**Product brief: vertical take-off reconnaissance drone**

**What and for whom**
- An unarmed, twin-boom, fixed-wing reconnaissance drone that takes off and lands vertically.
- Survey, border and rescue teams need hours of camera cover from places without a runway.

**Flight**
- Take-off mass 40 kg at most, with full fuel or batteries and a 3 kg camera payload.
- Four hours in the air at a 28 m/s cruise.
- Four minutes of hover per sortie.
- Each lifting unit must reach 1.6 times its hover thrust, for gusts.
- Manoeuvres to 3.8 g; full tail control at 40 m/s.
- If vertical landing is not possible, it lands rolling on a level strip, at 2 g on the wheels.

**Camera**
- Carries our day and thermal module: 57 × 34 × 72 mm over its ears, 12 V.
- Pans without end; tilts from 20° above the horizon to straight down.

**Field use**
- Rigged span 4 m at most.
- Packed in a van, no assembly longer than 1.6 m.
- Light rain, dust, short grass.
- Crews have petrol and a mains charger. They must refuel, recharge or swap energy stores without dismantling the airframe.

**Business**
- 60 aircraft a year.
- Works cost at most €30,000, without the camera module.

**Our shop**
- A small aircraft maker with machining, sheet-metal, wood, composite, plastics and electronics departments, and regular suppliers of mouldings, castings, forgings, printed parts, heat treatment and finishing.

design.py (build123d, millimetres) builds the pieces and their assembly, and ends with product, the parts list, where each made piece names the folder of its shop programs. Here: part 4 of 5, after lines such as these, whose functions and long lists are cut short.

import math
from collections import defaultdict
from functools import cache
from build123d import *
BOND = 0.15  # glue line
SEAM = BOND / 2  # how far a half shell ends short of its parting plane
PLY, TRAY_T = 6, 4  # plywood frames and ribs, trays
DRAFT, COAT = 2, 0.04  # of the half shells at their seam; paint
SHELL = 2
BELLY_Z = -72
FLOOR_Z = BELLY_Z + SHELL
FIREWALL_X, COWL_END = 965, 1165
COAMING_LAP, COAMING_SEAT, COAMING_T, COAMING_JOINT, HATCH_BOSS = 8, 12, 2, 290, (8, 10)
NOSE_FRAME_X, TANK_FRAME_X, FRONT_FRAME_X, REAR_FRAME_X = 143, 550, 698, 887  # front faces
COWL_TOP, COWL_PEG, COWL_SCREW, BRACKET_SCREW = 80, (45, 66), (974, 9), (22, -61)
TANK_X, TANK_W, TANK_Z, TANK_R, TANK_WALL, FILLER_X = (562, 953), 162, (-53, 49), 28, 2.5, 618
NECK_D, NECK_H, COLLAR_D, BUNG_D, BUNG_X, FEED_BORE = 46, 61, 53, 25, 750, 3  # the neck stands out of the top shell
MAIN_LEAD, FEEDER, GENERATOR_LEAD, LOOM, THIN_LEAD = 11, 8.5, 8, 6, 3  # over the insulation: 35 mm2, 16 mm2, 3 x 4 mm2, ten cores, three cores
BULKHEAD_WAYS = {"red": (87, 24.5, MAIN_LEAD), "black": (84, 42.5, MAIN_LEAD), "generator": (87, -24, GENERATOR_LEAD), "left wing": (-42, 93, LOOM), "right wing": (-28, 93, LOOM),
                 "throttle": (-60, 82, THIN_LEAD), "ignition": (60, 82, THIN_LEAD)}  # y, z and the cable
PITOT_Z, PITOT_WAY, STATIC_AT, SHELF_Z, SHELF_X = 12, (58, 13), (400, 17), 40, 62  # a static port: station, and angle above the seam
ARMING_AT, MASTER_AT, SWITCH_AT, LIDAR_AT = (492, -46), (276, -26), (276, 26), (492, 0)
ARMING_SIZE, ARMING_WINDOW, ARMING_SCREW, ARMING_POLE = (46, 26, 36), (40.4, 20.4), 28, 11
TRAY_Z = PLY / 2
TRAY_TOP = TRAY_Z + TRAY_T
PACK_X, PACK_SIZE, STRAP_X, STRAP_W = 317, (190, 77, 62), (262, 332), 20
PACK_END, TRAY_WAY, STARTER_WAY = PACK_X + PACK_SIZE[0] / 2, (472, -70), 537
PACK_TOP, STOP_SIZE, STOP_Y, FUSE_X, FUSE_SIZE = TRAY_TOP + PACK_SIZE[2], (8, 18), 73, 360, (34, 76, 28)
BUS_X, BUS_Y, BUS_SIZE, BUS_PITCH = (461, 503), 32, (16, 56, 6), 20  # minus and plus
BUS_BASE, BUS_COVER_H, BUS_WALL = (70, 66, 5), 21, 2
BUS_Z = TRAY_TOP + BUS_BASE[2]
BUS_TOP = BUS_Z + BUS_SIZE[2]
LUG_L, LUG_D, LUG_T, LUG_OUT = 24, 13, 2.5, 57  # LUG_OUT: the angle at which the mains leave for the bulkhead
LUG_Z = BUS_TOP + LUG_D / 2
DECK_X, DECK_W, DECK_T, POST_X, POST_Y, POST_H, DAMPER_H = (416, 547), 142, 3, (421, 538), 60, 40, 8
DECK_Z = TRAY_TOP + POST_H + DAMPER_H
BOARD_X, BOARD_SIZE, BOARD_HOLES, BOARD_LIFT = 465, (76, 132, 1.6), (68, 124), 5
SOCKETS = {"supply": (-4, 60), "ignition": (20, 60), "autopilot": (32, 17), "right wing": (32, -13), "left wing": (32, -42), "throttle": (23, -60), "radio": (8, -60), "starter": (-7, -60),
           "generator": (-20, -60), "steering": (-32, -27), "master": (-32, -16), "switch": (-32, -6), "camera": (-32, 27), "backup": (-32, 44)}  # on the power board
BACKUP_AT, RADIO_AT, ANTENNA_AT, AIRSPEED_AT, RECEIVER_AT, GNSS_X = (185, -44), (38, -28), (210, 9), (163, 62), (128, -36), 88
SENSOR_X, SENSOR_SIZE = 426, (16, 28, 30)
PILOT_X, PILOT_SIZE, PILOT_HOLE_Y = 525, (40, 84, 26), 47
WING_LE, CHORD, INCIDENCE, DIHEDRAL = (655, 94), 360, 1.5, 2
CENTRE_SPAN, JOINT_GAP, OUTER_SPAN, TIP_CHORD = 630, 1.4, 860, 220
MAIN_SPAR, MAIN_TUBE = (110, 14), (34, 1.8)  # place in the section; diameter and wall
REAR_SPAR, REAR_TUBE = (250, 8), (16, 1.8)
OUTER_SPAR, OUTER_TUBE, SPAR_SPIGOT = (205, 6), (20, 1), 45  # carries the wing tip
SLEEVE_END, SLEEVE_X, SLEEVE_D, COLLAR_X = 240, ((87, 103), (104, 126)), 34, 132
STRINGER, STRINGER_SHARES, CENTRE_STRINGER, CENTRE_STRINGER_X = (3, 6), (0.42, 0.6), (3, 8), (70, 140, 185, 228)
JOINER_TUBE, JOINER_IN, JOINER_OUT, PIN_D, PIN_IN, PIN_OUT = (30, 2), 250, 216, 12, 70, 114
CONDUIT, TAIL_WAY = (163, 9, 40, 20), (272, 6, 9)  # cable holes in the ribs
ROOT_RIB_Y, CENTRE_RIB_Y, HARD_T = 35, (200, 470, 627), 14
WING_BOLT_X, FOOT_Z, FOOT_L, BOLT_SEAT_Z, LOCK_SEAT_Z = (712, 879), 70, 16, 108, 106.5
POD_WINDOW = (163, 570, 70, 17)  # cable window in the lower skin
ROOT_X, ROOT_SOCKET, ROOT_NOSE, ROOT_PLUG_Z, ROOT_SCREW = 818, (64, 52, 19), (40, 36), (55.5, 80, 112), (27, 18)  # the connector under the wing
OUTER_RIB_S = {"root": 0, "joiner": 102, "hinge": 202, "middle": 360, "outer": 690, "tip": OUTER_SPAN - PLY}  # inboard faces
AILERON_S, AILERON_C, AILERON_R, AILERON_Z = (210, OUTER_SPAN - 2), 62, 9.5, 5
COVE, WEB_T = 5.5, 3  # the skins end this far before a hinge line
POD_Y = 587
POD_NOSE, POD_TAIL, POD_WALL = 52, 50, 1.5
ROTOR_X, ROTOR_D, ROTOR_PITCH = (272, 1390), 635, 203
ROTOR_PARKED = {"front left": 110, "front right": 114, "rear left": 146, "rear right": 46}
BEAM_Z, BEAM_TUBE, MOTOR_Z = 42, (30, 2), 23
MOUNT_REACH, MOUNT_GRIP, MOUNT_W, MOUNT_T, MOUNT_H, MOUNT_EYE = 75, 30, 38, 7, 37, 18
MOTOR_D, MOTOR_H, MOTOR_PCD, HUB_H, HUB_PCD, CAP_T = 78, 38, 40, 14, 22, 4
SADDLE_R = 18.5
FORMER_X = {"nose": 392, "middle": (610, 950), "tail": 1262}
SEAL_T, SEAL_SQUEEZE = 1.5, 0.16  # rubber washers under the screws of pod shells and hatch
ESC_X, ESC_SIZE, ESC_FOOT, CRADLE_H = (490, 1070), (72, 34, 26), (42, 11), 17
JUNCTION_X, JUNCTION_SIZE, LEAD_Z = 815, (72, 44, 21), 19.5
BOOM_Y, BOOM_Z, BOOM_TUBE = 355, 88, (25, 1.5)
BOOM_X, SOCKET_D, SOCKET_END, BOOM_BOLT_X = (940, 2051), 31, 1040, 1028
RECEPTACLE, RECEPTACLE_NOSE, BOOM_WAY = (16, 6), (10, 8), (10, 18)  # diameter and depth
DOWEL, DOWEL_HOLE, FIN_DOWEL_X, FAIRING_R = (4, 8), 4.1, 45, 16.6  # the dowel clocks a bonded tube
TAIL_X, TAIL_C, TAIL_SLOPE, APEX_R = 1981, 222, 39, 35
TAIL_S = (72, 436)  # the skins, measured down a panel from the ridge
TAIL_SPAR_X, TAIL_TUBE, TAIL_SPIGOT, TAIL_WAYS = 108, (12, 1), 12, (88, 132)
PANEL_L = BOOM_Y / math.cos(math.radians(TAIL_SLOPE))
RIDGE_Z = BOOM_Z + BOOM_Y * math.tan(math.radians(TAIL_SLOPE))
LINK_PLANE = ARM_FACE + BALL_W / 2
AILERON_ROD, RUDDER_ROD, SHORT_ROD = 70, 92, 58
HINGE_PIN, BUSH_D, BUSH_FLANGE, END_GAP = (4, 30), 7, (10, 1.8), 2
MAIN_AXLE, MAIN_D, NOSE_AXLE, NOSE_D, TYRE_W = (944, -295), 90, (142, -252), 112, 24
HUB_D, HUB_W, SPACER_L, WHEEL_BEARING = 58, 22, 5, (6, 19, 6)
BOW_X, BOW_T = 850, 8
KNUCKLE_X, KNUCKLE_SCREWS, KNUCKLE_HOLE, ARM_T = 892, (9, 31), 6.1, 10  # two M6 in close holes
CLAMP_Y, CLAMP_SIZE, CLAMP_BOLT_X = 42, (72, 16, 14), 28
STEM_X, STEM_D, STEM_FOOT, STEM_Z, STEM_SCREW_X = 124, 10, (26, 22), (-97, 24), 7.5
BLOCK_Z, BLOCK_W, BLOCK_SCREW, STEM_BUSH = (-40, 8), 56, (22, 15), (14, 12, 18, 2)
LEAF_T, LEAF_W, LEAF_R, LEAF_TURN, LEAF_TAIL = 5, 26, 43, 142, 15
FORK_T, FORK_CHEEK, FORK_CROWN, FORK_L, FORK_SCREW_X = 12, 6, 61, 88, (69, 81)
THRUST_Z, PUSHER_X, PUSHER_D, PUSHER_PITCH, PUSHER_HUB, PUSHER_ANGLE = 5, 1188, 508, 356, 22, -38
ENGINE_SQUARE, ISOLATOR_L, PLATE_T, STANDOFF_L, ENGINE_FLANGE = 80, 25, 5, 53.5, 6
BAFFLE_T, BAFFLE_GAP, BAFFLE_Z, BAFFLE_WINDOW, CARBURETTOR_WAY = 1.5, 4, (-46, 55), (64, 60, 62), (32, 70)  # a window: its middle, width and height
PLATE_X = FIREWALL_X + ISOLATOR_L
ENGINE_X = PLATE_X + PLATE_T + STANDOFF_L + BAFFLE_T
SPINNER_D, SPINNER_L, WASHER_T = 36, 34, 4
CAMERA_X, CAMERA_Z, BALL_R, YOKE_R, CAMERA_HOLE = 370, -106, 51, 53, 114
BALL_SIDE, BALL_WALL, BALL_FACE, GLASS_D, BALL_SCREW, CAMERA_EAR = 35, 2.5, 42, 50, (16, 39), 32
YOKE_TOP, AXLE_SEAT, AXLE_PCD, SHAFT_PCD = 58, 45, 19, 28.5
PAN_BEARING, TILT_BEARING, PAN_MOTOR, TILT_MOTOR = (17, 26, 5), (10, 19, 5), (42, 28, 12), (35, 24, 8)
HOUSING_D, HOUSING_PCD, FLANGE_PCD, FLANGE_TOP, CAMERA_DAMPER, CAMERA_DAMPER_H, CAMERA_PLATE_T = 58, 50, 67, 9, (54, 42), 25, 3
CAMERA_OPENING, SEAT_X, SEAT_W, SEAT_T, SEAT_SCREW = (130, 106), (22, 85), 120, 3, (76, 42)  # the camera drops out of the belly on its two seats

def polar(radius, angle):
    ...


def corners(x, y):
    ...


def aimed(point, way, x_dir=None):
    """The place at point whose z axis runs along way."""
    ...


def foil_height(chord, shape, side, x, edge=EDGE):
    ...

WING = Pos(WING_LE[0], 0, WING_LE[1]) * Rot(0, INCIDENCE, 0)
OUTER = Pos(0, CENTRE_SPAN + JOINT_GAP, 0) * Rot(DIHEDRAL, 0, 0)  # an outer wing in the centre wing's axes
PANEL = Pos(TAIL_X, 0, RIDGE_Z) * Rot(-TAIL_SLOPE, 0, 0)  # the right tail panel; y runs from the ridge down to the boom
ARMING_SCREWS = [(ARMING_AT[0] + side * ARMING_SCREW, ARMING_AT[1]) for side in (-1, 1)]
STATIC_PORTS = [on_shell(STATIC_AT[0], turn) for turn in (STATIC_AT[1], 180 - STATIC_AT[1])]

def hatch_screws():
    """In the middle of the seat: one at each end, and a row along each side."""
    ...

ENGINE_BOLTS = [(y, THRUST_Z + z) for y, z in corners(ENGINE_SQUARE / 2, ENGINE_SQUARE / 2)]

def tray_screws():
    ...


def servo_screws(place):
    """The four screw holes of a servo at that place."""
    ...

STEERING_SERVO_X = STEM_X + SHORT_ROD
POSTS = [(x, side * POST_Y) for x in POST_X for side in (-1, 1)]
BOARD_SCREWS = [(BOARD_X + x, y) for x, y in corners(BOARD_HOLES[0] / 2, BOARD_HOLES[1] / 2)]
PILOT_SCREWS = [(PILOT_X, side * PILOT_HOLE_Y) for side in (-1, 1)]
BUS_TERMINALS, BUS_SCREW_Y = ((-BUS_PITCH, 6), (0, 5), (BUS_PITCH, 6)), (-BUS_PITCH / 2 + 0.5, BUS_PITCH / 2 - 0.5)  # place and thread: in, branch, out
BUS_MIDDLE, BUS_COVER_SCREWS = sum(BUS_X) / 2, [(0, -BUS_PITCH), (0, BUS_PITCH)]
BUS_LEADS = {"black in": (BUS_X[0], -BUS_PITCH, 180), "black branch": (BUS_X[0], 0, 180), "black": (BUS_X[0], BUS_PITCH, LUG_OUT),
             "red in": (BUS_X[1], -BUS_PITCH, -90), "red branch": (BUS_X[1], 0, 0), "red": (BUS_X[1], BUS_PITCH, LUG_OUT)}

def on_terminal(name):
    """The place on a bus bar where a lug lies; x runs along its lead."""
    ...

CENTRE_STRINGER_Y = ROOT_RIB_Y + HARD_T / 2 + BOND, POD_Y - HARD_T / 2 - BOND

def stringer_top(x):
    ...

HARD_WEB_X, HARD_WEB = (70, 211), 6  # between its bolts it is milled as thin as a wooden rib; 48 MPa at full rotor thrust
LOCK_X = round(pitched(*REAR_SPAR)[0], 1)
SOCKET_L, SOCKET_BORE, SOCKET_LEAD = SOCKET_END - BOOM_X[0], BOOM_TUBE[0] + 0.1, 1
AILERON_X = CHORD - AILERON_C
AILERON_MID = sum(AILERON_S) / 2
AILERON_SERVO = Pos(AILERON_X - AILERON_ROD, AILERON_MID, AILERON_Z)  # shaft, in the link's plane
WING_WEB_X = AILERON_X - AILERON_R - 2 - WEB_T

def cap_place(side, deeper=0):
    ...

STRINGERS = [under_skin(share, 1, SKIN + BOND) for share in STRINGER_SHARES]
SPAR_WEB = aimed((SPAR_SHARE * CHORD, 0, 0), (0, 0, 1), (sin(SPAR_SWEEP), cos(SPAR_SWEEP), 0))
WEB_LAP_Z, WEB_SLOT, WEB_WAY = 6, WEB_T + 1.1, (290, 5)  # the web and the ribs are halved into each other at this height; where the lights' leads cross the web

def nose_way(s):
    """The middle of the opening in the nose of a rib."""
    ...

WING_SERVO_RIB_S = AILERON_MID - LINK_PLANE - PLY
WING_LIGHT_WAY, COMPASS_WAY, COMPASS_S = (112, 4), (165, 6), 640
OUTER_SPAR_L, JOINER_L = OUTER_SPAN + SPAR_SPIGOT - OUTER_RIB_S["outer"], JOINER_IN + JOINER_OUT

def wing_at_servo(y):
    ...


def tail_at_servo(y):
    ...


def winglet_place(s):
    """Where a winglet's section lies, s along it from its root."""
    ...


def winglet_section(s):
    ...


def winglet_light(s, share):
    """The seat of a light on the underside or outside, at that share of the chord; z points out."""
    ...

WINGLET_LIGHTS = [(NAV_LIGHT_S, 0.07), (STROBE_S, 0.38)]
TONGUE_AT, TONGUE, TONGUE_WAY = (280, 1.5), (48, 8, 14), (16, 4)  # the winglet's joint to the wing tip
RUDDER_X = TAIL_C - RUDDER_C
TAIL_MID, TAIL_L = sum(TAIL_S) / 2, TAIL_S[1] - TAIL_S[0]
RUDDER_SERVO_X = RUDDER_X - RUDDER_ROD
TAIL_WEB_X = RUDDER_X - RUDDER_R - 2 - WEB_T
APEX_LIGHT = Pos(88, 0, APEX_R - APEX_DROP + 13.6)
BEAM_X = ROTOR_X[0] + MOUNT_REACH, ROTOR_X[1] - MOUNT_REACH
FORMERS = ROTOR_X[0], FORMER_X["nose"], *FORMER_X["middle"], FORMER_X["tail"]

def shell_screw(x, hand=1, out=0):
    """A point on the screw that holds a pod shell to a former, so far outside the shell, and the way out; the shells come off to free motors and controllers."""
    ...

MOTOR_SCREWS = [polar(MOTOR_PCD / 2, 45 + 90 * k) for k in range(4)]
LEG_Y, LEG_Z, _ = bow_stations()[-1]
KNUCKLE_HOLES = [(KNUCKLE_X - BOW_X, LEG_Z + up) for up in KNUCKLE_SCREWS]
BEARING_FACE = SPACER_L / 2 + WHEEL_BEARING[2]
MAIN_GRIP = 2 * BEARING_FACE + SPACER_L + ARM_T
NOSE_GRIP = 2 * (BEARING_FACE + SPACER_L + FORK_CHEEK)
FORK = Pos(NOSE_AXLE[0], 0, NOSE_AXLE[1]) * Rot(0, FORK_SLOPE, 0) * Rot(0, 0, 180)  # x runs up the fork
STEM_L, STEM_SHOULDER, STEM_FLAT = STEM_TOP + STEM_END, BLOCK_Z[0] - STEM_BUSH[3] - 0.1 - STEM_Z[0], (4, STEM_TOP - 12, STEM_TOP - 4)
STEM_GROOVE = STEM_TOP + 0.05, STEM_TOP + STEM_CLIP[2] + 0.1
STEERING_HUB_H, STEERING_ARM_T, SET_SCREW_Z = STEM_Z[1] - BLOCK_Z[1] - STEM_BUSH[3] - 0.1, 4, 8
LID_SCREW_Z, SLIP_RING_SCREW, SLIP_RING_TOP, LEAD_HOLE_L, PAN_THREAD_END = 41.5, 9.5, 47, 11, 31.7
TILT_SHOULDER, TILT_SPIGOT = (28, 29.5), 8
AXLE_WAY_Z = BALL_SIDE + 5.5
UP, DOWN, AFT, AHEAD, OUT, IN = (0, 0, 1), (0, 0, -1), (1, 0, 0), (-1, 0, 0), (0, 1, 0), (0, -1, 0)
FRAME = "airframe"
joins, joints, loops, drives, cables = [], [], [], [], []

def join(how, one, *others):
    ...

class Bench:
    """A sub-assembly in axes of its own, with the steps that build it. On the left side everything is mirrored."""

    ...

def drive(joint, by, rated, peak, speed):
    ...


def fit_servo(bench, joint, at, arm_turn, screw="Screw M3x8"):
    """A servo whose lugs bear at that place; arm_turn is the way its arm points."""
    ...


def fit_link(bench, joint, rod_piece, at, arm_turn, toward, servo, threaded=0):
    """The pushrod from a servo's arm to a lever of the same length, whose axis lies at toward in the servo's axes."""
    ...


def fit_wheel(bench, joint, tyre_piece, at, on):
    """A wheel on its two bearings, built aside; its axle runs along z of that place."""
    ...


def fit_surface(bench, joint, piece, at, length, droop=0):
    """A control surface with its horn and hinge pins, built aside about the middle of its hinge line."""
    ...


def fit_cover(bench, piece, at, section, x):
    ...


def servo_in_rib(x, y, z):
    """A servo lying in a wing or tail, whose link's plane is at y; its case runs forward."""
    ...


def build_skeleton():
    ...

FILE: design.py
def fit_main_gear(bench):
    bench.put("Main bow", Pos(BOW_X, 0, BELLY_Z), DOWN)
    for side in (1, -1):
        leg = Bench("{} leg", side=side)
        leg.steps = bench.steps
        under_clamp, joint = BELLY_Z - CLAMP_SIZE[2], f"{leg.hand} wheel"
        leg.put("Gear clamp", Pos(BOW_X, CLAMP_Y, under_clamp), DOWN, 30)
        leg.fasten("Screw M6x25", [(BOW_X + x, CLAMP_Y, under_clamp) for x in (-CLAMP_BOLT_X, CLAMP_BOLT_X)], DOWN)
        face = LEG_Y + BOW_T / 2
        leg.put("Axle arm", Pos(MAIN_AXLE[0], face + ARM_T / 2, MAIN_AXLE[1]), OUT)
        leg.fasten("Screw M6x16", [(BOW_X + x, face - BOW_T, BELLY_Z + z) for x, z in KNUCKLE_HOLES], IN)
        on_axle = aimed((MAIN_AXLE[0], face + ARM_T + SPACER_L + BEARING_FACE, MAIN_AXLE[1]), OUT)
        hub = leg.within(on_axle)
        hub.put("Wheel spacer", Pos(0, 0, -BEARING_FACE - SPACER_L), UP, 10)
        hub.take(fit_wheel(leg, joint, "Main tyre", on_axle, FRAME), UP, 30)
        hub.put("Main axle", aimed((0, 0, BEARING_FACE), DOWN), UP)
        hub.fasten("Locknut M6", [(0, 0, BEARING_FACE - MAIN_GRIP)], DOWN)


def fit_nose_gear(bench):
    leg, body = Bench("nose leg"), "steering"
    leg.put("Nose stem", Pos(STEM_X, 0, STEM_Z[0]), UP, body=body)
    leg.put("Nose leaf", Pos(STEM_X, 0, STEM_Z[0]), DOWN, 20, body)
    leg.fasten("Screw M4x16", [(STEM_X + side * STEM_SCREW_X, 0, STEM_Z[0] - LEAF_T) for side in (-1, 1)], DOWN, 20, body)
    fork = leg.within(FORK)
    fork.put("Nose fork", Location(), DOWN, 20, body)
    fork.fasten("Screw M4x16", [(x, 0, FORK_T / 2 + LEAF_T) for x in FORK_SCREW_X], UP, 18, body)
    on_axle = aimed((NOSE_AXLE[0], 0, NOSE_AXLE[1]), IN)
    wheel = fit_wheel(leg, "nose wheel", "Nose tyre", on_axle, body)
    for z, way in ((BEARING_FACE, UP), (-BEARING_FACE - SPACER_L, DOWN)):
        wheel.put("Wheel spacer", Pos(0, 0, z), way, 10, body)
    fork.take(wheel, AHEAD, 80)
    hub = leg.within(on_axle)
    hub.put("Nose axle", aimed((0, 0, NOSE_GRIP / 2), DOWN), UP, body=body)
    hub.fasten("Locknut M6", [(0, 0, -NOSE_GRIP / 2)], DOWN, body=body)
    bench.take(leg, DOWN, 110)
    bench.put("Steering arm", Pos(STEM_X, 0, STEM_Z[1]), UP, 70, body)
    bench.fasten("Set screw M4x6", [(STEM_X + STEM_FLAT[0] + 6, 0, STEM_Z[1] - SET_SCREW_Z)], AFT, 25, body)
    bench.put("Stem clip", Pos(STEM_X, 0, STEM_Z[0] + STEM_GROOVE[0]), AHEAD, 15, body)
    joints.insert(0, {"name": body, "type": "hinge", "on": FRAME, "moves": body, "at": bench.point((STEM_X, 0, sum(BLOCK_Z) / 2)), "axis": bench.way(UP), "range": [-30, 30]})


def build_camera():
    centre, pan, tilt = Pos(CAMERA_X, 0, CAMERA_Z), "camera pan", "camera tilt"
    ball = Bench("ball", centre)
    front = ball.put("Ball front", Location(), UP, body=tilt)
    ball.put("Camera window", aimed((2.05 - BALL_FACE, 0, 0), AHEAD), AHEAD, 10, tilt, [front])
    camera = ball.put("Camera module", Location(), AFT, body=tilt)
    ball.fasten("Tapping screw", [(-8, 0, side * CAMERA_EAR) for side in (-1, 1)], AFT, body=tilt)
    ball.put("Gimbal driver", aimed((20, 0, 0), AFT, OUT), AFT, 20, tilt, [camera])
    sleeves = []
    for side, fixed, moving, high in ((1, "Tilt stator", "Tilt rotor", (TILT_MOTOR[2],) * 2), (-1, "Tilt encoder", "Tilt encoder ring", (4, 3))):
        cup = Bench(f"tilt hub {side}", centre * aimed((0, 0, 0), (0, side, 0)))
        hub = cup.put("Tilt hub", Location(), UP, body=tilt)
        rings = cup.bearing(6800, Pos(0, 0, 29.5), UP, pan, tilt)
        join("press", hub, rings[1])
        sleeves.append(cup.put("Tilt sleeve", Location(), DOWN, 20, pan))
        join("press", sleeves[-1], rings[0])
        pair = [cup.copy(piece, Pos(0, 0, TILT_SHOULDER[0] - h), body) for piece, h, body in zip((fixed, moving), high, (tilt, pan))]
        cup.step(pair, DOWN, 20)
        join("glue", hub, pair[0], front)
        join("glue", sleeves[-1], pair[1])
        ball.take(cup, AFT, 50)
        if side > 0:
            drive(tilt, pair, 0.1, 0.25, 120)
    ball.put("Ball rear", Location(), AFT, body=tilt)
    ball.fasten("Tapping screw", [(3, y, z) for y, z in corners(*BALL_SCREW)], AFT, 40, tilt)
    bench = Bench("camera", centre)
    yoke = bench.put("Yoke", Location(), UP, body=pan)
    bench.take(ball, DOWN, 110)
    for side, sleeve in zip((1, -1), sleeves):
        cheek = bench.within(aimed((0, 0, 0), (0, side, 0), DOWN))
        pin = Bench(f"tilt axle {side}", cheek.axes)
        tilt_axle = pin.put("Tilt axle", Location(), UP, body=pan, glue=[sleeve])
        if side > 0:
            pin.put("Cable sleeve", aimed((0, 0, AXLE_WAY_Z), AHEAD), AHEAD, 8, pan, [tilt_axle])
        cheek.take(pin, UP, 40)
        cheek.fasten("Tapping screw", [(*polar(AXLE_PCD / 2, 120 * k), AXLE_SEAT + 3) for k in range(3)], UP, body=pan)
    top = bench.within(Pos(0, 0, YOKE_TOP))
    holes = [polar(SHAFT_PCD / 2, 120 * k) for k in range(3)]
    join("press", yoke, *top.fasten("Insert M3x4", [(*at, 0) for at in holes], UP, body=pan))
    shaft = top.put("Pan shaft", Location(), UP, body=pan)
    top.fasten("Countersunk screw M3x8", [(*at, 3) for at in holes], UP, body=pan)
    fixed = Bench("pan housing", top.axes)
    housing = fixed.put("Pan housing", Location(), UP)
    lower = fixed.bearing(6803, Pos(0, 0, 5), DOWN, pan, FRAME)
    join("press", housing, lower[1], fixed.put("Pan seal", Location(), DOWN, 10))
    stator = fixed.put("Pan stator", Pos(0, 0, 13), UP, 20, glue=[housing])
    fixed.put("Camera plate", Pos(0, 0, 1), DOWN, 10)
    fixed.fasten("Screw M3x8", [(*polar(FLANGE_PCD / 2, 45 + 90 * k), FLANGE_TOP) for k in range(4)], UP)
    top.take(fixed, UP, 50)
    drive(pan, [stator, top.put("Pan rotor", Location(), UP, 40, pan, [shaft])], 0.2, 0.5, 120)
    lid = top.put("Pan lid", Location(), UP, 20)
    upper = top.bearing(6803, Pos(0, 0, 28), UP, pan, FRAME)
    join("press", lid, upper[1])
    nut = top.put("Pan nut", Location(), UP, 10, pan)
    top.put("Pan encoder ring", Pos(0, 0, 38), UP, 10, pan, [nut])
    hood = Bench("pan cap", top.axes)
    hood.put("Pan encoder", Pos(0, 0, 40.9), DOWN, 15, glue=[hood.put("Pan cap", Location(), UP)])
    top.take(hood, UP, 20)
    top.fasten("Screw M3x20", [(*polar(HOUSING_PCD / 2, 90 * k), LID_SCREW_Z) for k in range(4)], UP)
    ring = [top.copy("Slip ring body", Location()), top.copy("Slip ring rotor", Location(), pan)]
    top.step(ring, UP, 45)
    join("glue", shaft, ring[1])
    top.fasten("Screw M2x4", [(0, side * SLIP_RING_SCREW, SLIP_RING_TOP) for side in (-1, 1)], UP)
    bench.hinge(pan, FRAME, (0, 0, YOKE_TOP + 20), UP)
    bench.hinge(tilt, pan, (0, 0, 0), OUT, (-90, 20))
    return bench


def fit_camera_doublers(bench, belly):
    for turn in (0, 180):
        pad = Bench(f"camera doubler {turn}", Pos(CAMERA_X, 0, FLOOR_Z) * Rot(0, 0, turn))
        doubler = pad.put("Camera doubler", Location(), UP, glue=[belly])
        join("press", doubler, *(pad.put("Tee nut", aimed((SEAT_SCREW[0], side * SEAT_SCREW[1], PLY), DOWN), UP, 10) for side in (-1, 1)))
        bench.take(pad, UP, 100)

def fit_camera(bench):
    """The camera goes in from below with its dampers and seats, and comes out by four screws."""
    camera, feet, skin = build_camera(), corners(*CAMERA_DAMPER), BELLY_Z - CAMERA_Z
    camera.fasten("Camera damper", [(*at, skin + CAMERA_DAMPER_H) for at in feet], DOWN)
    camera.fasten("Button screw M4x10", [(*at, skin + CAMERA_DAMPER_H + CAMERA_PLATE_T) for at in feet], UP)
    for turn in (0, 180):
        camera.put("Camera seat", Pos(0, 0, skin) * Rot(0, 0, turn), DOWN, 100)
    camera.fasten("Button screw M4x10", [(*at, skin - SEAT_T) for at in feet], DOWN)
    bench.take(camera, DOWN, 90)
    bench.fasten("Button screw M3x10", [(CAMERA_X + x, y, BELLY_Z - SEAT_T) for x, y in corners(*SEAT_SCREW)], DOWN)


STEERING_SERVO = Pos(STEERING_SERVO_X, 0, TRAY_TOP)


def fit_bus(bench, tray):
    box = bench.within(Pos(BUS_MIDDLE, BUS_Y, BUS_Z))
    base = box.put("Bus base", Location(), UP, glue=[tray])
    screws = [(x - BUS_MIDDLE, y) for x in BUS_X for y in BUS_SCREW_Y]
    join("press", base, *box.fasten("Insert M3x4", [(*at, 0) for at in screws], UP), *box.fasten("Insert M3x6", [(*at, BUS_COVER_H) for at in BUS_COVER_SCREWS], UP))
    for x in BUS_X:
        box.put("Bus bar", Pos(x - BUS_MIDDLE, 0, 0), UP)
    box.fasten("Screw M3x10", [(*at, BUS_SIZE[2]) for at in screws], UP)
    branches = {"black branch": ("Cable lug", "Button screw M5x8", 1.5), "red branch": ("Branch fuses", "Button screw M5x8", 2)}
    for name in BUS_LEADS:
        terminal, (lug, screw, thick) = bench.within(on_terminal(name)), branches.get(name, ("Main lug", "Button screw M6x8", LUG_T))
        terminal.put(lug, Location(), UP)
        terminal.fasten(screw, [(0, 0, thick)], UP)
    box.put("Bus cover", Location(), UP)
    box.fasten("Button screw M3x8", [(*at, BUS_COVER_H + BUS_WALL) for at in BUS_COVER_SCREWS], UP)


def build_tray():
    bench = Bench("battery tray")
    tray = bench.put("Battery tray", Pos(0, 0, TRAY_Z), UP)
    servo = fit_servo(bench, "steering", STEERING_SERVO, 90, "Screw M3x12")
    bench.fasten("Locknut M3", [p - (0, 0, TRAY_T) for p in servo_screws(STEERING_SERVO)], DOWN)
    bench.put("Backup battery", Pos(*BACKUP_AT, TRAY_TOP), UP, glue=[tray])
    for x, y in corners((PACK_SIZE[0] + STOP_SIZE[0]) / 2 + 0.5, STOP_Y):
        bench.put("Pack stop", Pos(PACK_X + x, y, TRAY_TOP), UP, glue=[tray])
    bench.put("Airspeed sensor", Pos(*AIRSPEED_AT, TRAY_TOP), UP, glue=[tray])
    bench.put("Current sensor", Pos(SENSOR_X, BUS_Y - BUS_PITCH, TRAY_TOP), UP, glue=[tray])
    fit_bus(bench, tray)
    bench.fasten("Deck post", [(*at, TRAY_TOP) for at in POSTS], UP)
    bench.fasten("Screw M3x12", [(*at, TRAY_Z) for at in POSTS], DOWN)
    bench.fasten("Deck damper", [(*at, TRAY_TOP + POST_H) for at in POSTS], UP)
    return bench, servo


def fit_deck(bench):
    deck, top = Bench("avionics deck"), DECK_Z + DECK_T
    deck.put("Avionics deck", Pos(0, 0, DECK_Z), UP)
    deck.fasten("Board spacer", [(*at, top) for at in BOARD_SCREWS], UP)
    deck.put("Power board", Pos(BOARD_X, 0, top + BOARD_LIFT), UP)
    deck.fasten("Screw M3x16", [(*at, top + BOARD_LIFT + BOARD_SIZE[2]) for at in BOARD_SCREWS], UP)
    deck.put("Autopilot", Pos(PILOT_X, 0, top), UP)
    deck.fasten("Screw M3x12", [(*at, top + 3) for at in PILOT_SCREWS], UP)
    deck.fasten("Locknut M3", [(*at, DECK_Z) for at in BOARD_SCREWS + PILOT_SCREWS], DOWN)
    bench.take(deck, UP, 60)
    bench.fasten("Screw M3x8", [(*at, top) for at in POSTS], UP)


ENGINE = Pos(ENGINE_X, 0, THRUST_Z)
THROTTLE_SERVO = aimed((PLATE_X + PLATE_T, -SHORT_ROD, THRUST_Z), AFT, IN)


def fit_engine(bench):
    mount, crank = Bench("engine"), "pusher"
    mount.put("Engine plate", Pos(PLATE_X, 0, THRUST_Z), AFT)
    servo = fit_servo(mount, "throttle", THROTTLE_SERVO, 90)
    mount.fasten("Engine standoff", [(PLATE_X + PLATE_T, y, z) for y, z in ENGINE_BOLTS], AFT)
    mount.put("Baffle", Pos(ENGINE_X - BAFFLE_T, 0, 0), AFT)
    shaft = ENGINE * aimed((0, 0, 0), AFT)
    case_, crankshaft = mount.copy("Engine", ENGINE), mount.copy("Crankshaft", shaft, crank)
    lever_at = aimed((PLATE_X + PLATE_T, 0, THRUST_Z), AFT, DOWN)
    mount.step([case_, crankshaft, mount.copy("Muffler", ENGINE), mount.copy("Throttle lever", lever_at, "throttle")], AFT, 70)
    mount.hinge("throttle", FRAME, (ENGINE_X - 15, 0, THRUST_Z), AFT, (-37.5, 37.5))
    fit_link(mount, "throttle", "Short rod", THROTTLE_SERVO, 90, Vector(-SHORT_ROD, 0, 0), servo)
    join("clamp", case_, mount.put("Generator stator", shaft, AFT, 80))
    join("clamp", crankshaft, mount.put("Generator rotor", shaft, AFT, 80, crank))
    bench.fasten("Engine isolator", [(FIREWALL_X, y, z) for y, z in ENGINE_BOLTS], AFT)
    bench.take(mount, AFT, 60)
    bench.fasten("Screw M5x75", [(ENGINE_X + ENGINE_FLANGE, y, z) for y, z in ENGINE_BOLTS], AFT, 80)
    hood = Bench("cowl")
    hood.put("Heat shield", Location(), AHEAD, 210, glue=[hood.put("Cowl", Location(), UP)])
    bench.take(hood, AFT, 290)
    bench.fasten("Button screw M4x12", [(COWL_SCREW[0], side * COWL_SCREW[1], BELLY_Z) for side in (-1, 1)], DOWN)
    bench.put("Pusher propeller", aimed((PUSHER_X + PUSHER_HUB, 0, THRUST_Z), AHEAD, (0, *polar(1, PUSHER_ANGLE))), AFT, body=crank)
    bench.fasten("Propeller washer", [(PUSHER_X + PUSHER_HUB, 0, THRUST_Z)], AFT, body=crank)
    bench.fasten("Spinner nut", [(PUSHER_X + PUSHER_HUB + WASHER_T, 0, THRUST_Z)], AFT, body=crank)
    bench.hinge(crank, FRAME, (ENGINE_X + 70, 0, THRUST_Z), AFT)
    drive(crank, [case_, crankshaft], 5, 6, 45000)


SEALED_SCREW = ("Sealing washer", -SEAL_SQUEEZE), ("Button screw M3x8", SEAL_T - SEAL_SQUEEZE)  # and how far each stands off the skin


def build_top_shell():
    top = Bench("top shell")
    shell = top.put("Top shell", Location(), UP)
    top.put("Pitot tube", aimed((22, 0, PITOT_Z), AHEAD), AHEAD, 40, glue=[shell])
    lugs = [top.put(piece, Location(), DOWN, 130, glue=[shell]) for piece in ("Front hatch lug", "Rear hatch lug")]
    for screw in hatch_screws():
        join("press", lugs[screw.position.X > COAMING_JOINT], *top.within(screw).fasten("Insert M3x6", [(0, 0, -SHELL - 0.3)], UP, 15))
    top.put("Hatch gasket", Location(), UP, 70, glue=lugs)
    for port in STATIC_PORTS:
        top.within(port).put("Static port", Pos(0, 0, COAT), UP, 15, glue=[shell])
    return top, shell


def build_fuselage():
    bench = Bench("aircraft")
    belly = bench.put("Belly", Location(), UP)
    bench.put("Stem collar", Pos(STEM_X, 0, FLOOR_Z), UP, 100, glue=[belly])
    bench.put("Height sensor", Pos(*LIDAR_AT, FLOOR_Z), UP, 100, glue=[belly])
    bench.put("Arming socket", Pos(*ARMING_AT, FLOOR_Z), UP, 100)
    bench.fasten("Button screw M3x8", [(*at, BELLY_Z) for at in ARMING_SCREWS], DOWN)
    for piece, at in (("Ignition switch", SWITCH_AT), ("Master switch", MASTER_AT)):
        bench.put(piece, aimed((*at, BELLY_Z), DOWN), UP, 100)
        bench.fasten("Switch nut", [(*at, BELLY_Z)], DOWN)
    for side in (-1, 1):
        bench.put("Antenna", Pos(ANTENNA_AT[0], side * ANTENNA_AT[1], FLOOR_Z), UP, 100, glue=[belly])
    fit_camera_doublers(bench, belly)
    skeleton, frames, longerons, plate, tank = build_skeleton()
    bench.take(skeleton, UP, 100)
    join("glue", belly, *frames, *longerons, plate)
    fit_main_gear(bench)
    fit_nose_gear(bench)
    tray, servo = build_tray()
    bench.take(tray, UP, 120)
    bench.fasten("Screw M3x10", [(x, side * y, TRAY_TOP) for x, y in tray_screws() for side in (-1, 1)], UP, 60)
    fit_link(bench, "steering", "Short rod", STEERING_SERVO, 90, Vector(-SHORT_ROD, 0, 0), servo, threaded=40)
    fit_deck(bench)
    shelf = bench.put("Nose shelf", Pos(NOSE_FRAME_X, 0, SHELF_Z), AHEAD, glue=frames[:1])
    for piece, at in (("Positioning receiver", (GNSS_X, 0)), ("Pilot receiver", RECEIVER_AT)):
        bench.put(piece, Pos(*at, SHELF_Z + TRAY_T), UP, glue=[shelf])
    top, shell = build_top_shell()
    bench.take(top, UP, 130)
    join("glue", shell, belly, *frames, *longerons)
    neck = Pos(FILLER_X, 0, TANK_Z[1] + NECK_H)
    join("press", tank, bench.put("Filler collar", neck, UP, 30), bench.put("Filler cap", neck, UP, 30))
    fit_camera(bench)
    fit_engine(bench)
    return bench


# ---------------------------------------------------------------- wing, pods and tail
def on_wing(at, y=0):
    return Pos(at[0], y, at[1])


def build_centre_wing():  # a jig holds the ribs at their stations while the bonds cure
    bench, square = Bench("centre wing", WING), Rot(0, -INCIDENCE, 0)
    level, ribs = bench.within(WING.inverse()), {}
    spars = [bench.put(piece, on_wing(at), UP) for piece, at in (("Main spar", MAIN_SPAR), ("Rear spar", REAR_SPAR))]
    for y, piece in sorted([(ROOT_RIB_Y, "Hard rib"), (POD_Y, "Hard rib"), (BOOM_Y, "Boom socket"), *((y, "Centre rib") for y in CENTRE_RIB_Y)]):
        for side in (1, -1):
            ribs[side * y] = bench.put(piece, Pos(0, side * y, 0) * (Location() if piece == "Centre rib" else square), (0, side, 0), CENTRE_SPAN - y + 20, glue=spars)
    level.put("Root plug", Pos(ROOT_X, 0, 0), UP, 70, glue=[ribs[ROOT_RIB_Y], ribs[-ROOT_RIB_Y]])
    stringers = []
    for side in (1, -1):
        bench.put("Wing connector", on_wing(CONDUIT, side * CENTRE_SPAN) * Rot(90 - 90 * side, 0, 0), (0, side, 0), 20, glue=[ribs[side * CENTRE_RIB_Y[-1]]])
        level.put("Boom receptacle", aimed((BOOM_X[0], side * BOOM_Y, BOOM_Z), AFT), AFT, SOCKET_L + 20, glue=[ribs[side * BOOM_Y]])
        for x in CENTRE_STRINGER_X:
            at = aimed((x, side * CENTRE_STRINGER_Y[0], stringer_top(x) - CENTRE_STRINGER[1]), UP, (0, side, 0))
            stringers.append(bench.put("Centre stringer", at, UP, 20, glue=[ribs[side * y] for y in CENTRE_RIB_Y[:-1]]))
    lower = bench.put("Centre lower skin", Location(), DOWN, 50, glue=ribs.values())
    bench.put("Centre upper skin", Location(), UP, 50, glue=[*ribs.values(), *stringers, lower])
    return bench


def build_outer_wing(side):  # built up on its lower spar cap, in a jig
    bench = Bench("{} outer wing", WING * OUTER, side)
    joint = f"{bench.hand} aileron"
    lower_cap = bench.put("Spar cap", cap_place(-1), UP)
    sleeve = bench.put("{Hand} joiner sleeve", Location(), UP, glue=[lower_cap])
    servo_rib, servo_at = Bench("{} wing servo rib", bench.axes, side), servo_in_rib(*AILERON_SERVO.position)
    ribs = {"servo": servo_rib.put("Wing servo rib", Pos(0, WING_SERVO_RIB_S + PLY / 2, 0), UP, glue=[lower_cap])}
    join("press", ribs["servo"], *servo_rib.fasten("Rib grommet", [(x, WING_SERVO_RIB_S + PLY, z) for x, z in (WING_LIGHT_WAY, COMPASS_WAY)], OUT, 12))
    servo = fit_servo(servo_rib, joint, servo_at, -90)
    bench.take(servo_rib, UP, 60)
    for name, s in OUTER_RIB_S.items():
        way, on = (IN, sleeve) if name == "root" else (AFT, sleeve) if s < SLEEVE_END else (UP, lower_cap)
        ribs[name] = bench.put(f"{name.capitalize()} rib", Pos(0, s + PLY / 2, 0), way, glue=[on])
    halved = [ribs[name] for name in ("middle", "servo", "outer")]
    spar_web = bench.put("Spar web", SPAR_WEB, UP, glue=[lower_cap, sleeve, *halved])
    bench.within(SPAR_WEB).put("Compass", aimed((COMPASS_S, -WEB_T / 2, COMPASS_WAY[1]), IN, AFT), IN, 20, glue=[spar_web])
    spar = bench.put("Outer spar", on_wing(OUTER_SPAR, OUTER_RIB_S["outer"] + OUTER_SPAR_L / 2), OUT, OUTER_SPAR_L, glue=[ribs["outer"], ribs["tip"]])
    level = bench.within(OUTER.inverse() * Pos(0, CENTRE_SPAN + JOINT_GAP, 0))
    level.put("Joiner", aimed((MAIN_SPAR[0], JOINER_OUT - JOINER_L / 2, MAIN_SPAR[1]), OUT, AFT), IN, 230, glue=[ribs["root"], sleeve])
    level.put("Incidence pin", aimed((REAR_SPAR[0], 0, REAR_SPAR[1]), OUT, AFT), IN, 130, glue=[ribs["root"], ribs["joiner"]])
    bench.put("Wing plug", aimed((CONDUIT[0], 0, CONDUIT[1]), OUT, AFT), IN, 20, glue=[ribs["root"]])
    upper_cap = bench.put("Spar cap", cap_place(1), UP, 20, glue=[sleeve, spar_web, *halved, ribs["tip"]])
    stringers = [bench.within(place).put("Wing stringer", Pos(PLY + 0.6, 0, 0), DOWN, 20, glue=[ribs[name] for name in ("joiner", "hinge", "middle", "servo")]) for place in STRINGERS]
    web = bench.put("Wing web", Pos(WING_WEB_X + WEB_T / 2, 0, 0) * (Rot(0, 0, 180) if side < 0 else Location()), AFT, 100, glue=[*halved, ribs["hinge"], ribs["tip"]])
    lower = bench.put("{Hand} lower skin", Location(), DOWN, 60, glue=[*ribs.values(), lower_cap, sleeve, web])
    bench.put("{Hand} upper skin", Location(), UP, 60, glue=[*ribs.values(), upper_cap, sleeve, *stringers, web, lower])
    fit_cover(bench, "{Hand} wing cover", Pos(AILERON_X - AILERON_ROD, AILERON_MID, 0), wing_at_servo, AILERON_X - AILERON_ROD)
    bench.put("Hinge bush", aimed((AILERON_X, AILERON_S[0] - END_GAP, AILERON_Z), OUT), OUT, 12, glue=[ribs["hinge"]])
    hinge_line = Pos(AILERON_X, AILERON_MID, AILERON_Z)
    bench.take(fit_surface(bench, joint, "Aileron", hinge_line, AILERON_S[1] - AILERON_S[0], math.degrees(math.atan(AILERON_Z / AILERON_C))), OUT, 700)
    tip = Bench("{} winglet", bench.axes * Pos(0, OUTER_SPAN + SEAM, 0), side)
    shells = [tip.put("{Hand} wing tip", Location(), UP, glue=[spar, ribs["tip"]])]
    shells.append(tip.put("{Hand} winglet", Location(), OUT, 20, glue=shells))
    tip.put("Hinge bush", aimed((AILERON_X, 0, AILERON_Z), IN), IN, 12, glue=shells[:1])
    for piece, light, shell in zip(("Green light" if side > 0 else "Red light", "White light"), WINGLET_LIGHTS, shells):
        tip.within(winglet_light(*light)).put(piece, Location(), UP, 12, glue=[shell])
    bench.take(tip, OUT, 70)
    bench.hinge(joint, FRAME, hinge_line.position, OUT, (-20, 20))
    fit_link(bench, joint, "Aileron rod", servo_at, -90, Vector(-AILERON_ROD, 0, 0), servo)
    return bench


def fit_former_inserts(bench, former, x):
    for point, way in (shell_screw(x, hand, -POD_WALL - 0.6) for hand in (-1, 1)):
        join("press", former, *bench.fasten("Insert M3x6", [point], way, 12))


def build_pod(side):
    bench = Bench("{} pod", Pos(0, POD_Y, 0), side)
    middle = sum(BEAM_X) / 2
    beam = bench.put("Pod beam", Pos(middle, 0, BEAM_Z), UP)
    rings = [("Pod saddle", x, BEAM_Z) for x in WING_BOLT_X] + [("Middle former", x, 0) for x in FORMER_X["middle"]] + [("Nose former", FORMER_X["nose"], 0), ("Tail former", FORMER_X["tail"], 0)]
    for piece, x, z in sorted(rings, key=lambda ring: abs(ring[1] - middle)):
        ring = bench.put(piece, Pos(x, 0, z), AFT if x > middle else AHEAD, 500 - abs(x - middle), glue=[beam])
        if "former" in piece:
            fit_former_inserts(bench, ring, x)
        else:
            bench.put("Dowel pin", aimed((x, SADDLE_R - 0.2 - DOWEL[1], z), OUT), OUT, 15, glue=[ring, beam])
    bench.put("Pod junction", Pos(JUNCTION_X, 0, BEAM_Z), UP, glue=[beam])
    for end, x, esc_x, way in zip(("front", "rear"), ROTOR_X, ESC_X, (1, -1)):
        for dx in (-ESC_FOOT[0], ESC_FOOT[0]):
            bench.put("Controller cradle", Pos(esc_x + dx, 0, BEAM_Z), UP, glue=[beam])
        bench.put("Motor controller", Pos(esc_x, 0, BEAM_Z + CRADLE_H), UP)
        bench.fasten("Screw M3x6", [(esc_x + dx, y, BEAM_Z + CRADLE_H + 2) for dx, y in corners(*ESC_FOOT)], UP)
        mount = bench.put("Motor mount", aimed((x, 0, MOTOR_Z), UP, (way, 0, 0)), (-way, 0, 0), 40, glue=[beam])
        bolt_x = x + way * (MOUNT_REACH + MOUNT_GRIP / 2)
        bench.fasten("Screw M4x45", [(bolt_x, MOUNT_W / 2, BEAM_Z)], OUT, 50)
        bench.fasten("Locknut M4", [(bolt_x, -MOUNT_W / 2, BEAM_Z)], IN)
        joint = f"{end} {bench.hand} rotor"
        motor = [bench.copy("Lift motor stator", aimed((x, 0, MOTOR_Z), DOWN, AFT)), bench.copy("Lift motor bell", rotor_place(end, bench), joint)]
        bench.step(motor, DOWN, 30)
        bench.fasten("Screw M4x12", [(x + dx, y, MOTOR_Z + MOUNT_T) for dx, y in MOTOR_SCREWS], UP)
        if x in FORMERS:
            fit_former_inserts(bench, bench.put("Motor former", Pos(x, 0, 0), UP, 30, glue=[mount]), x)
        bench.hinge(joint, FRAME, (x, 0, MOTOR_Z - 15), DOWN if (end == "front") == (side < 0) else UP)
        drive(joint, motor, 3.5, 7, 40800)  # 0.053 N m/A x 135 A; hover takes 3.1 N m at 4,900 rpm, and 6,800 rpm lifts 190 N
    inner, outer = ("Left pod shell", "Right pod shell")[::side]
    for piece, hand in ((inner, -1), (outer, 1)):
        bench.put(piece, Location(), (0, hand, 0), 70)
        for fastener, out in SEALED_SCREW:
            for point, way in (shell_screw(x, hand, out) for x in FORMERS):
                bench.fasten(fastener, [point], way, 15)
    return bench


def rotor_place(end, bench):
    """On the base of a lift motor, z down, x along the parked blades."""
    x, y = polar(1, ROTOR_PARKED[f"{end} {bench.hand}"])
    return aimed((ROTOR_X[end == "rear"], 0, MOTOR_Z), DOWN, (x, bench.side * y, 0))


def fit_rotors(bench):
    for end in ("front", "rear"):
        joint, hub = f"{end} {bench.hand} rotor", bench.within(rotor_place(end, bench))
        hub.put("Rotor CW" if (end == "front") == (bench.side < 0) else "Rotor CCW", aimed((0, 0, MOTOR_H + HUB_H), DOWN, AFT), UP, 30, joint)
        hub.put("Rotor cap", Pos(0, 0, MOTOR_H + HUB_H), UP, 30, joint)
        hub.fasten("Screw M4x25", [(side * HUB_PCD / 2, 0, MOTOR_H + HUB_H + CAP_T) for side in (-1, 1)], UP, body=joint)


def build_tail():
    tail, ridge = Bench("tail"), Pos(TAIL_X, 0, RIDGE_Z)
    apex = tail.put("Tail apex", ridge, UP)
    tail.put("White light", ridge * APEX_LIGHT, UP, 12, glue=[apex])
    for side in (1, -1):
        whole = Bench("tail", PANEL, side)
        whole.steps, middle = tail.steps, Pos(0, TAIL_MID, 0)
        panel, joint = Bench("{} tail panel", PANEL * middle, side), f"{whole.hand} ruddervator"
        spar, servo_at = panel.put("Tail spar", Pos(TAIL_SPAR_X, 0, 0), UP, glue=[apex]), servo_in_rib(RUDDER_SERVO_X, 0, 0)
        ribs = [panel.put("Tail servo rib", Pos(0, -LINK_PLANE - PLY / 2, 0), IN, 200, glue=[spar])]
        if side > 0:  # the apex light's lead
            join("press", ribs[0], *panel.fasten("Rib grommet", [(TAIL_WAYS[1], -LINK_PLANE, 0)], OUT, 12))
        servo = fit_servo(panel, joint, servo_at, -90)
        ribs += [panel.put("Tail rib", Pos(0, end * (TAIL_L - PLY) / 2, 0), (0, end, 0), 30, glue=[spar]) for end in (-1, 1)]
        web = panel.put("Tail web", Pos(TAIL_WEB_X + WEB_T / 2, 0, 0), AFT, 30, glue=ribs)
        lower = panel.put("{Hand} tail skin", Location(), DOWN, 50, glue=[*ribs, web])
        panel.put("Tail upper skin", Location(), UP, 50, glue=[*ribs, web, lower])
        fit_cover(panel, "{Hand} tail cover", Pos(RUDDER_SERVO_X, 0, 0), tail_at_servo, RUDDER_SERVO_X)
        whole.put("Hinge bush", aimed((RUDDER_X, TAIL_S[0] - 0.05, 0), OUT), OUT, 12, glue=[apex])
        whole.take(panel, OUT, 30)
        join("glue", apex, ribs[1])
        hinge_line = middle * Pos(RUDDER_X, 0, 0)
        whole.take(fit_surface(whole, joint, "Ruddervator", hinge_line, TAIL_L - 2 * END_GAP), OUT, 400)
        corner = Bench("{} fin", side=side)
        fin = corner.put("{Hand} fin", Pos(TAIL_X, BOOM_Y, BOOM_Z), UP, glue=[spar, ribs[2]])
        corner.within(PANEL).put("Hinge bush", aimed((RUDDER_X, TAIL_S[1] + 0.05, 0), IN), IN, 12, glue=[fin])
        boom = corner.put("Boom", Pos(BOOM_X[0], BOOM_Y, BOOM_Z), AHEAD, 100, glue=[fin])
        corner.put("Dowel pin", aimed((TAIL_X + FIN_DOWEL_X, BOOM_Y + FAIRING_R - 0.3 - DOWEL[1], BOOM_Z), OUT), OUT, 15, glue=[fin, boom])
        corner.put("Boom plug", aimed((BOOM_X[0], BOOM_Y, BOOM_Z), AFT), AHEAD, 30, glue=[boom])
        whole.take(corner, OUT, 30)
        whole.hinge(joint, FRAME, hinge_line.position, OUT, (-25, 25))
        fit_link(whole.within(middle), joint, "Ruddervator rod", servo_at, -90, Vector(-RUDDER_ROD, 0, 0), servo)
    return tail


def build_aircraft():
    bench = build_fuselage()
    bench.take(build_centre_wing(), UP, 80)
    bench.fasten("Screw M6x50", [(x, side * ROOT_RIB_Y, BOLT_SEAT_Z) for x in WING_BOLT_X for side in (-1, 1)], UP, 70)
    bench.take(build_tail(), AFT, 130)
    for side in (1, -1):
        half = Bench("aircraft", side=side)
        half.steps = bench.steps
        half.fasten("Screw M4x35", [(BOOM_BOLT_X, BOOM_Y + SOCKET_D / 2 - 1, BOOM_Z)], OUT, 45)
        half.fasten("Locknut M4", [(BOOM_BOLT_X, BOOM_Y - SOCKET_D / 2 + 1, BOOM_Z)], IN)
        half.take(build_pod(side), DOWN, 60)
        half.fasten("Screw M6x50", [(x, POD_Y, BOLT_SEAT_Z) for x in WING_BOLT_X], UP, 70)
        half.take(build_outer_wing(side), OUT, JOINER_IN + 20)
        half.within(Pos(WING_LE[0], POD_Y, WING_LE[1])).fasten("Screw M4x16", [(LOCK_X, 0, LOCK_SEAT_Z - WING_LE[1])], UP)
        fit_rotors(half.within(Pos(0, POD_Y, 0)))
    packs = [bench.put("Battery pack", Pos(PACK_X, side * (PACK_SIZE[1] + 0.1) / 2, TRAY_TOP), UP, 120) for side in (-1, 1)]
    for x in STRAP_X:
        strap = bench.copy("Battery strap", Pos(x, 0, TRAY_Z))
        bench.steps.append({"put": [strap], "in_place": "threaded"})
        join("tie", strap, "Battery tray-1", *packs)
    bench.put("Main fuse", Pos(FUSE_X, 0, PACK_TOP), UP, 80, glue=packs)  # a hook-and-loop pad
    bench.put("Hatch", Location(), UP, 60)
    for screw in hatch_screws():
        for fastener, out in SEALED_SCREW:
            bench.within(screw).fasten(fastener, [(0, 0, out)], UP, 15)
    return bench.steps


# ================================================================ harness and hoses
def spot(axes, *point):
    return (axes * Pos(*point)).position


def cable(d, colour, *route, side=1, body=FRAME, last=None, bend=4):
    """Straight runs between points in aircraft axes, with bends of so many diameters where there is room; its last run may lie on another body."""
    bench, points = Bench("cable", side=side), [Vector(point) for point in route]
    runs = [after - before for before, after in zip(points, points[1:])]
    wanted = [0, *(bend * d * math.tan(math.radians(one.get_angle(other)) / 2) for one, other in zip(runs, runs[1:])), 0]
    room = [min(0.98 * run.length / (one + other + 1e-9), 1) for run, one, other in zip(runs, wanted, wanted[1:])]
    through = [(points[0], runs[0])]
    for k, (one, other) in enumerate(zip(runs, runs[1:]), 1):
        back = max(wanted[k] * min(room[k - 1], room[k]), 0.5)
        through += [(points[k] - one.normalized() * back, one), (points[k] + other.normalized() * back, other)]
    through.append((points[-1], runs[-1]))
    cables.append({"d": d, "finish": f"{colour} rubber",
                   "through": [[last if last and k >= len(through) - 3 else body, bench.point(at), bench.way(way)] for k, (at, way) in enumerate(through)]})


def cores(d, colours, *route, **how):
    for colour, shift in zip(colours, ((2, -1, -1), (-1, 2, -1), (-1, -1, 2))):
        cable(round(0.45 * d, 1), colour, *(Vector(point) + Vector(shift) * d / 9 for point in route), **{"bend": 8, **how})


SERVO_CORES, PHASES = ("red", "brown", "orange"), ("blue", "yellow", "green")
PLUG_Z, LOOP_Z = DECK_Z + DECK_T + BOARD_LIFT + BOARD_SIZE[2] + 1, 88
ESC_LEAD, PHASE_LEAD, STARTER_LEAD = 6.5, 5.5, 5  # 10, 6 and 6 mm2, in silicone
SIDE_LANE, DROP_X = DECK_W / 2 + 6, PACK_END + 6  # where leads go down past the deck
NOTCH_LANES = {"black": (59.6, 66), "red": (70.8, 66), "generator": (80.6, 64.3), "ignition": (65.2, 73), "left wing": (-65, 64), "right wing": (-58, 64), "throttle": (-76, 66)}


def plug(name, dx=0, dy=0, rise=LOOP_Z):
    """The way up out of a socket of the power board."""
    x, y = BOARD_X + SOCKETS[name][0] + dx, SOCKETS[name][1] + dy
    return [(x, y, PLUG_Z), (x, y, rise)]


def past_tank(name, *between):
    """Through its grommet in the bulkhead, along the tank's shoulder and through the notch of the front wing frame."""
    y, z, d = BULKHEAD_WAYS[name]
    return [(TANK_FRAME_X + PLY + 2 * d, y, z), *between, (FRONT_FRAME_X - 2 * d - 2, *NOTCH_LANES[name])]


def over_edge(name, x, z, dx=0):
    """From a socket on a short edge of the board, over the deck's side and down to z."""
    foot, top = plug(name, dx, rise=80)
    y = math.copysign(SIDE_LANE, top[1])
    return [foot, top, (x, y, top[2]), (x, y, z)]


def lay_power():
    def lug(name, reach=LUG_L):
        return spot(on_terminal(name), reach, 0, LUG_D / 2)

    (x, y), poles, socket_z = ARMING_AT, FLOOR_Z + ARMING_SIZE[2], FOOT_Z - 8
    for colour, side in (("red", 1), ("black", -1)):  # the fused link between the packs
        cable(MAIN_LEAD, colour, (PACK_END - 4, side * 24, PACK_TOP + MAIN_LEAD / 2), (FUSE_X + FUSE_SIZE[0] / 2, side * 24, PACK_TOP + 8))
    cable(MAIN_LEAD, "red", (PACK_END, y, 40), (x - ARMING_POLE, y, 40), (x - ARMING_POLE, y, poles), bend=3)
    cable(MAIN_LEAD, "red", (x + ARMING_POLE, y, poles), (x + ARMING_POLE, y, LUG_Z), lug("red in"), bend=3)
    cable(MAIN_LEAD, "black", (PACK_END, BUS_Y - BUS_PITCH, LUG_Z), lug("black in"))
    for colour, end, *route in (("red", ROOT_X + 10, lug("red", LUG_L + 18.2), *past_tank("red", (630, 86, 44))),
                                ("black", ROOT_X - 14, lug("black", LUG_L + 22), (530, *BULKHEAD_WAYS["black"][:2]), *past_tank("black", (625, 73, 58)))):
        cable(MAIN_LEAD, colour, lug(colour), *route, (end, *NOTCH_LANES[colour][:1], socket_z + 2), (end, ROOT_SOCKET[1] / 2, socket_z), bend=3)
    fuses, minus, controller = BUS_X[1] + 28, (BUS_X[0] - 20, BUS_Y, BUS_TOP + 4.5), TANK_FRAME_X - 20
    cable(2.5, "red", *over_edge("supply", 466, 43, 2.5), (fuses, BUS_Y, 43), (fuses, BUS_Y, BUS_TOP + 16))
    cable(2.5, "black", *over_edge("supply", 456, 43, -2.5), (431, BUS_Y + 4, 43), (431, BUS_Y + 2, minus[2] + 2), Vector(minus) + (0, 2, 2))
    cable(STARTER_LEAD, "red", (STARTER_WAY, BUS_Y, BUS_TOP), (STARTER_WAY, BUS_Y, RADIO_AT[1] + 23))
    cable(STARTER_LEAD, "black", Vector(minus) - (0, 0, 1.5), (425, BUS_Y + 2, minus[2] - 1.5), (425, 39, -13), (470, 52, -13), (controller, 52, -13), bend=3)
    cable(4, "black", *over_edge("generator", 463, -14), (463, 20, -14), (controller, 20, -14), bend=3)
    cable(2.5, "grey", *over_edge("starter", 470, -22), (470, 13, -22), (controller, 13, -22))


def lay_pod(side):
    def pod(*route):
        return [Vector(point) + (0, POD_Y, 0) for point in route]

    for x, esc_x, way in zip(ROTOR_X, ESC_X, (-1, 1)):
        junction, inner, outer, z = JUNCTION_X + way * JUNCTION_SIZE[0] / 2, esc_x - way * ESC_SIZE[0] / 2, esc_x + way * ESC_SIZE[0] / 2, BEAM_Z + CRADLE_H + 9
        for colour, y in (("red", -12.5), ("black", 12.5)):
            cable(ESC_LEAD, colour, *pod((junction, y, z), (inner, y, z)), side=side)
        cable(3, "grey", *pod((junction, 18.5, z), (JUNCTION_X + way * 100, 18.5, z), (JUNCTION_X + way * 114, 17, z + 7), (JUNCTION_X + way * 128, 5, z + 7), (inner - way * 30, 5, z), (inner, 5, z)), side=side)
        for d, colour, hand, out in ((PHASE_LEAD, "blue", 1, 0), (PHASE_LEAD, "yellow", 1, 1), (PHASE_LEAD, "green", -1, 0), (2.5, "grey", -1, 1)):  # three phases and the position sensor
            y, wide = hand * (3.2 + 6 * out), hand * (18.6 + 6 * out)
            round_beam = [(22, y, z), (58, wide, 54), (88, wide, 34), (112, wide - hand * 7, 26), (134, y, LEAD_Z + 1), (150, y, LEAD_Z)] if way > 0 else [(8, y, z), (32, wide, 55), (54, wide, 31), (76, wide - hand * 5, LEAD_Z), (115, y, LEAD_Z)]
            cable(d, colour, *pod((outer, y, z), *((outer + way * dx, *at) for dx, *at in round_beam), (x - way * 28, y, LEAD_Z)), side=side, bend=3)

def lay_wing(side):
    name = "right wing" if side > 0 else "left wing"
    (y, z, _), end, (foot, top) = BULKHEAD_WAYS[name], ROOT_X - 8 * side, plug(name, rise=BULKHEAD_WAYS[name][1])
    cable(LOOM, "grey", foot, top, (TANK_FRAME_X - 16, y, z), *past_tank(name), (end, *NOTCH_LANES[name]), (end, -ROOT_SOCKET[1] / 2, FOOT_Z - 8))
    root, high, junction_top = ROOT_RIB_Y - BOND - HARD_WEB / 2, spot(WING, CONDUIT[0], 0, CONDUIT[1] + 2).Z, BEAM_Z + 10 + JUNCTION_SIZE[2]

    def to_pod(x):
        return [(x, root, high), (x, POD_WINDOW[1], high), (x, POD_WINDOW[1], junction_top)]

    cable(FEEDER, "red", *to_pod(ROOT_X - 14.5), side=side, bend=3)
    cable(FEEDER, "black", *to_pod(ROOT_X - 5.5), side=side, bend=3)
    cores(3, SERVO_CORES, *to_pod(ROOT_X + 3), side=side)  # rotor commands
    cores(3, SERVO_CORES, (ROOT_X + 8.5, root, high), (ROOT_X + 8.5, CENTRE_SPAN - 16, high), side=side)  # outer wing
    cores(3, SERVO_CORES, (ROOT_X + 14, root, high), (ROOT_X + 14, 215, high), spot(WING, 225, 236, -2.6), spot(WING, 262, 256, -2), spot(WING, TAIL_WAY[0], 300, TAIL_WAY[1]),
          spot(WING, TAIL_WAY[0], BOOM_Y - 10, TAIL_WAY[1] - 2), (BOOM_X[0] - 12, BOOM_Y, BOOM_Z + 1.5), (BOOM_X[0] - RECEPTACLE[1], BOOM_Y, BOOM_Z + 1), side=side)  # tail

    def outer(*route):
        return [spot(WING * OUTER, *point) for point in route]

    def in_winglet(s, share):
        chord, shape, edge, lead = winglet_section(s)
        return spot(Pos(0, OUTER_SPAN, 0) * winglet_place(s), lead + share * chord, 0, sum(foil_height(chord, shape, face, share * chord, edge) for face in (1, -1)) / 2)

    x, z = CONDUIT[:2]
    servo_x = AILERON_X - AILERON_ROD - 22
    cores(3, SERVO_CORES, *outer((x + 7, 14, z), (x + 7, 400, z), (servo_x, 450, AILERON_Z), (servo_x, AILERON_MID - LINK_PLANE - 27, AILERON_Z)), side=side)
    cable(3, "grey", *outer((x, 14, z), (x, 400, z), *((COMPASS_WAY[0], WING_SERVO_RIB_S + s, COMPASS_WAY[1]) for s in (-25, 20)), spot(SPAR_WEB, COMPASS_S - 12, -WEB_T / 2 - 3, COMPASS_WAY[1])), side=side)
    for k, light in enumerate(WINGLET_LIGHTS):
        dx, stem = 2.2 * k - 1.1, Pos(0, OUTER_SPAN, 0) * winglet_light(*light)
        way = [(x - 7 + dx, 14, z), (x - 7 + dx, 245, z), *(spot(SPAR_WEB, WEB_WAY[0] + 18 * hand + dx, 18 * hand, WEB_WAY[1]) for hand in (-1, 1))]
        for s, (way_x, way_z) in ((s, WING_LIGHT_WAY if s == WING_SERVO_RIB_S else nose_way(s)) for s in (OUTER_RIB_S["middle"], WING_SERVO_RIB_S, OUTER_RIB_S["outer"])):
            way += [(way_x + dx, s - 12, way_z), (way_x + dx, s + 18, way_z)]
        way += [(172 + dx, OUTER_SPAN - 25, 4), (172 + dx, OUTER_SPAN + 15, 4)]
        way += [in_winglet(52, 0.18), in_winglet(100, 0.3), *((TONGUE_AT[0], OUTER_SPAN + s, TONGUE_AT[1]) for s in (215, 254)), *(in_winglet(s, 0.3) for s in (280, 304, 328, 346)), spot(stem, 0, 0, -4.8)] if k else [spot(stem, 0, 0, -4)]
        cable(2, "white", *outer(*way), side=side)
    plug_end, corner = BOOM_X[0] + 20, PANEL * Pos(0, PANEL_L, 0)
    cores(3, SERVO_CORES, (plug_end, BOOM_Y, BOOM_Z + 4), (TAIL_X - 60, BOOM_Y, BOOM_Z + 4), (TAIL_X, BOOM_Y, BOOM_Z), spot(corner, TAIL_WAYS[0], 0, 0), spot(PANEL, TAIL_WAYS[0], TAIL_S[1] - 20, 0),
          spot(PANEL, RUDDER_SERVO_X - 22, TAIL_MID + 40, 0), spot(PANEL, RUDDER_SERVO_X - 22, TAIL_MID - LINK_PLANE + 10, 0), side=side)
    if side > 0:
        light = Pos(TAIL_X, 0, RIDGE_Z) * APEX_LIGHT
        cable(2, "white", (plug_end, BOOM_Y, BOOM_Z - 4), (TAIL_X + 100, BOOM_Y, BOOM_Z - 4), spot(corner, TAIL_WAYS[1], 0, 0), spot(PANEL, TAIL_WAYS[1], TAIL_S[0] - 22, 0),
              spot(PANEL, 100, 28, -1), spot(light, 0, 0, -14), spot(light, 0, 0, -4))
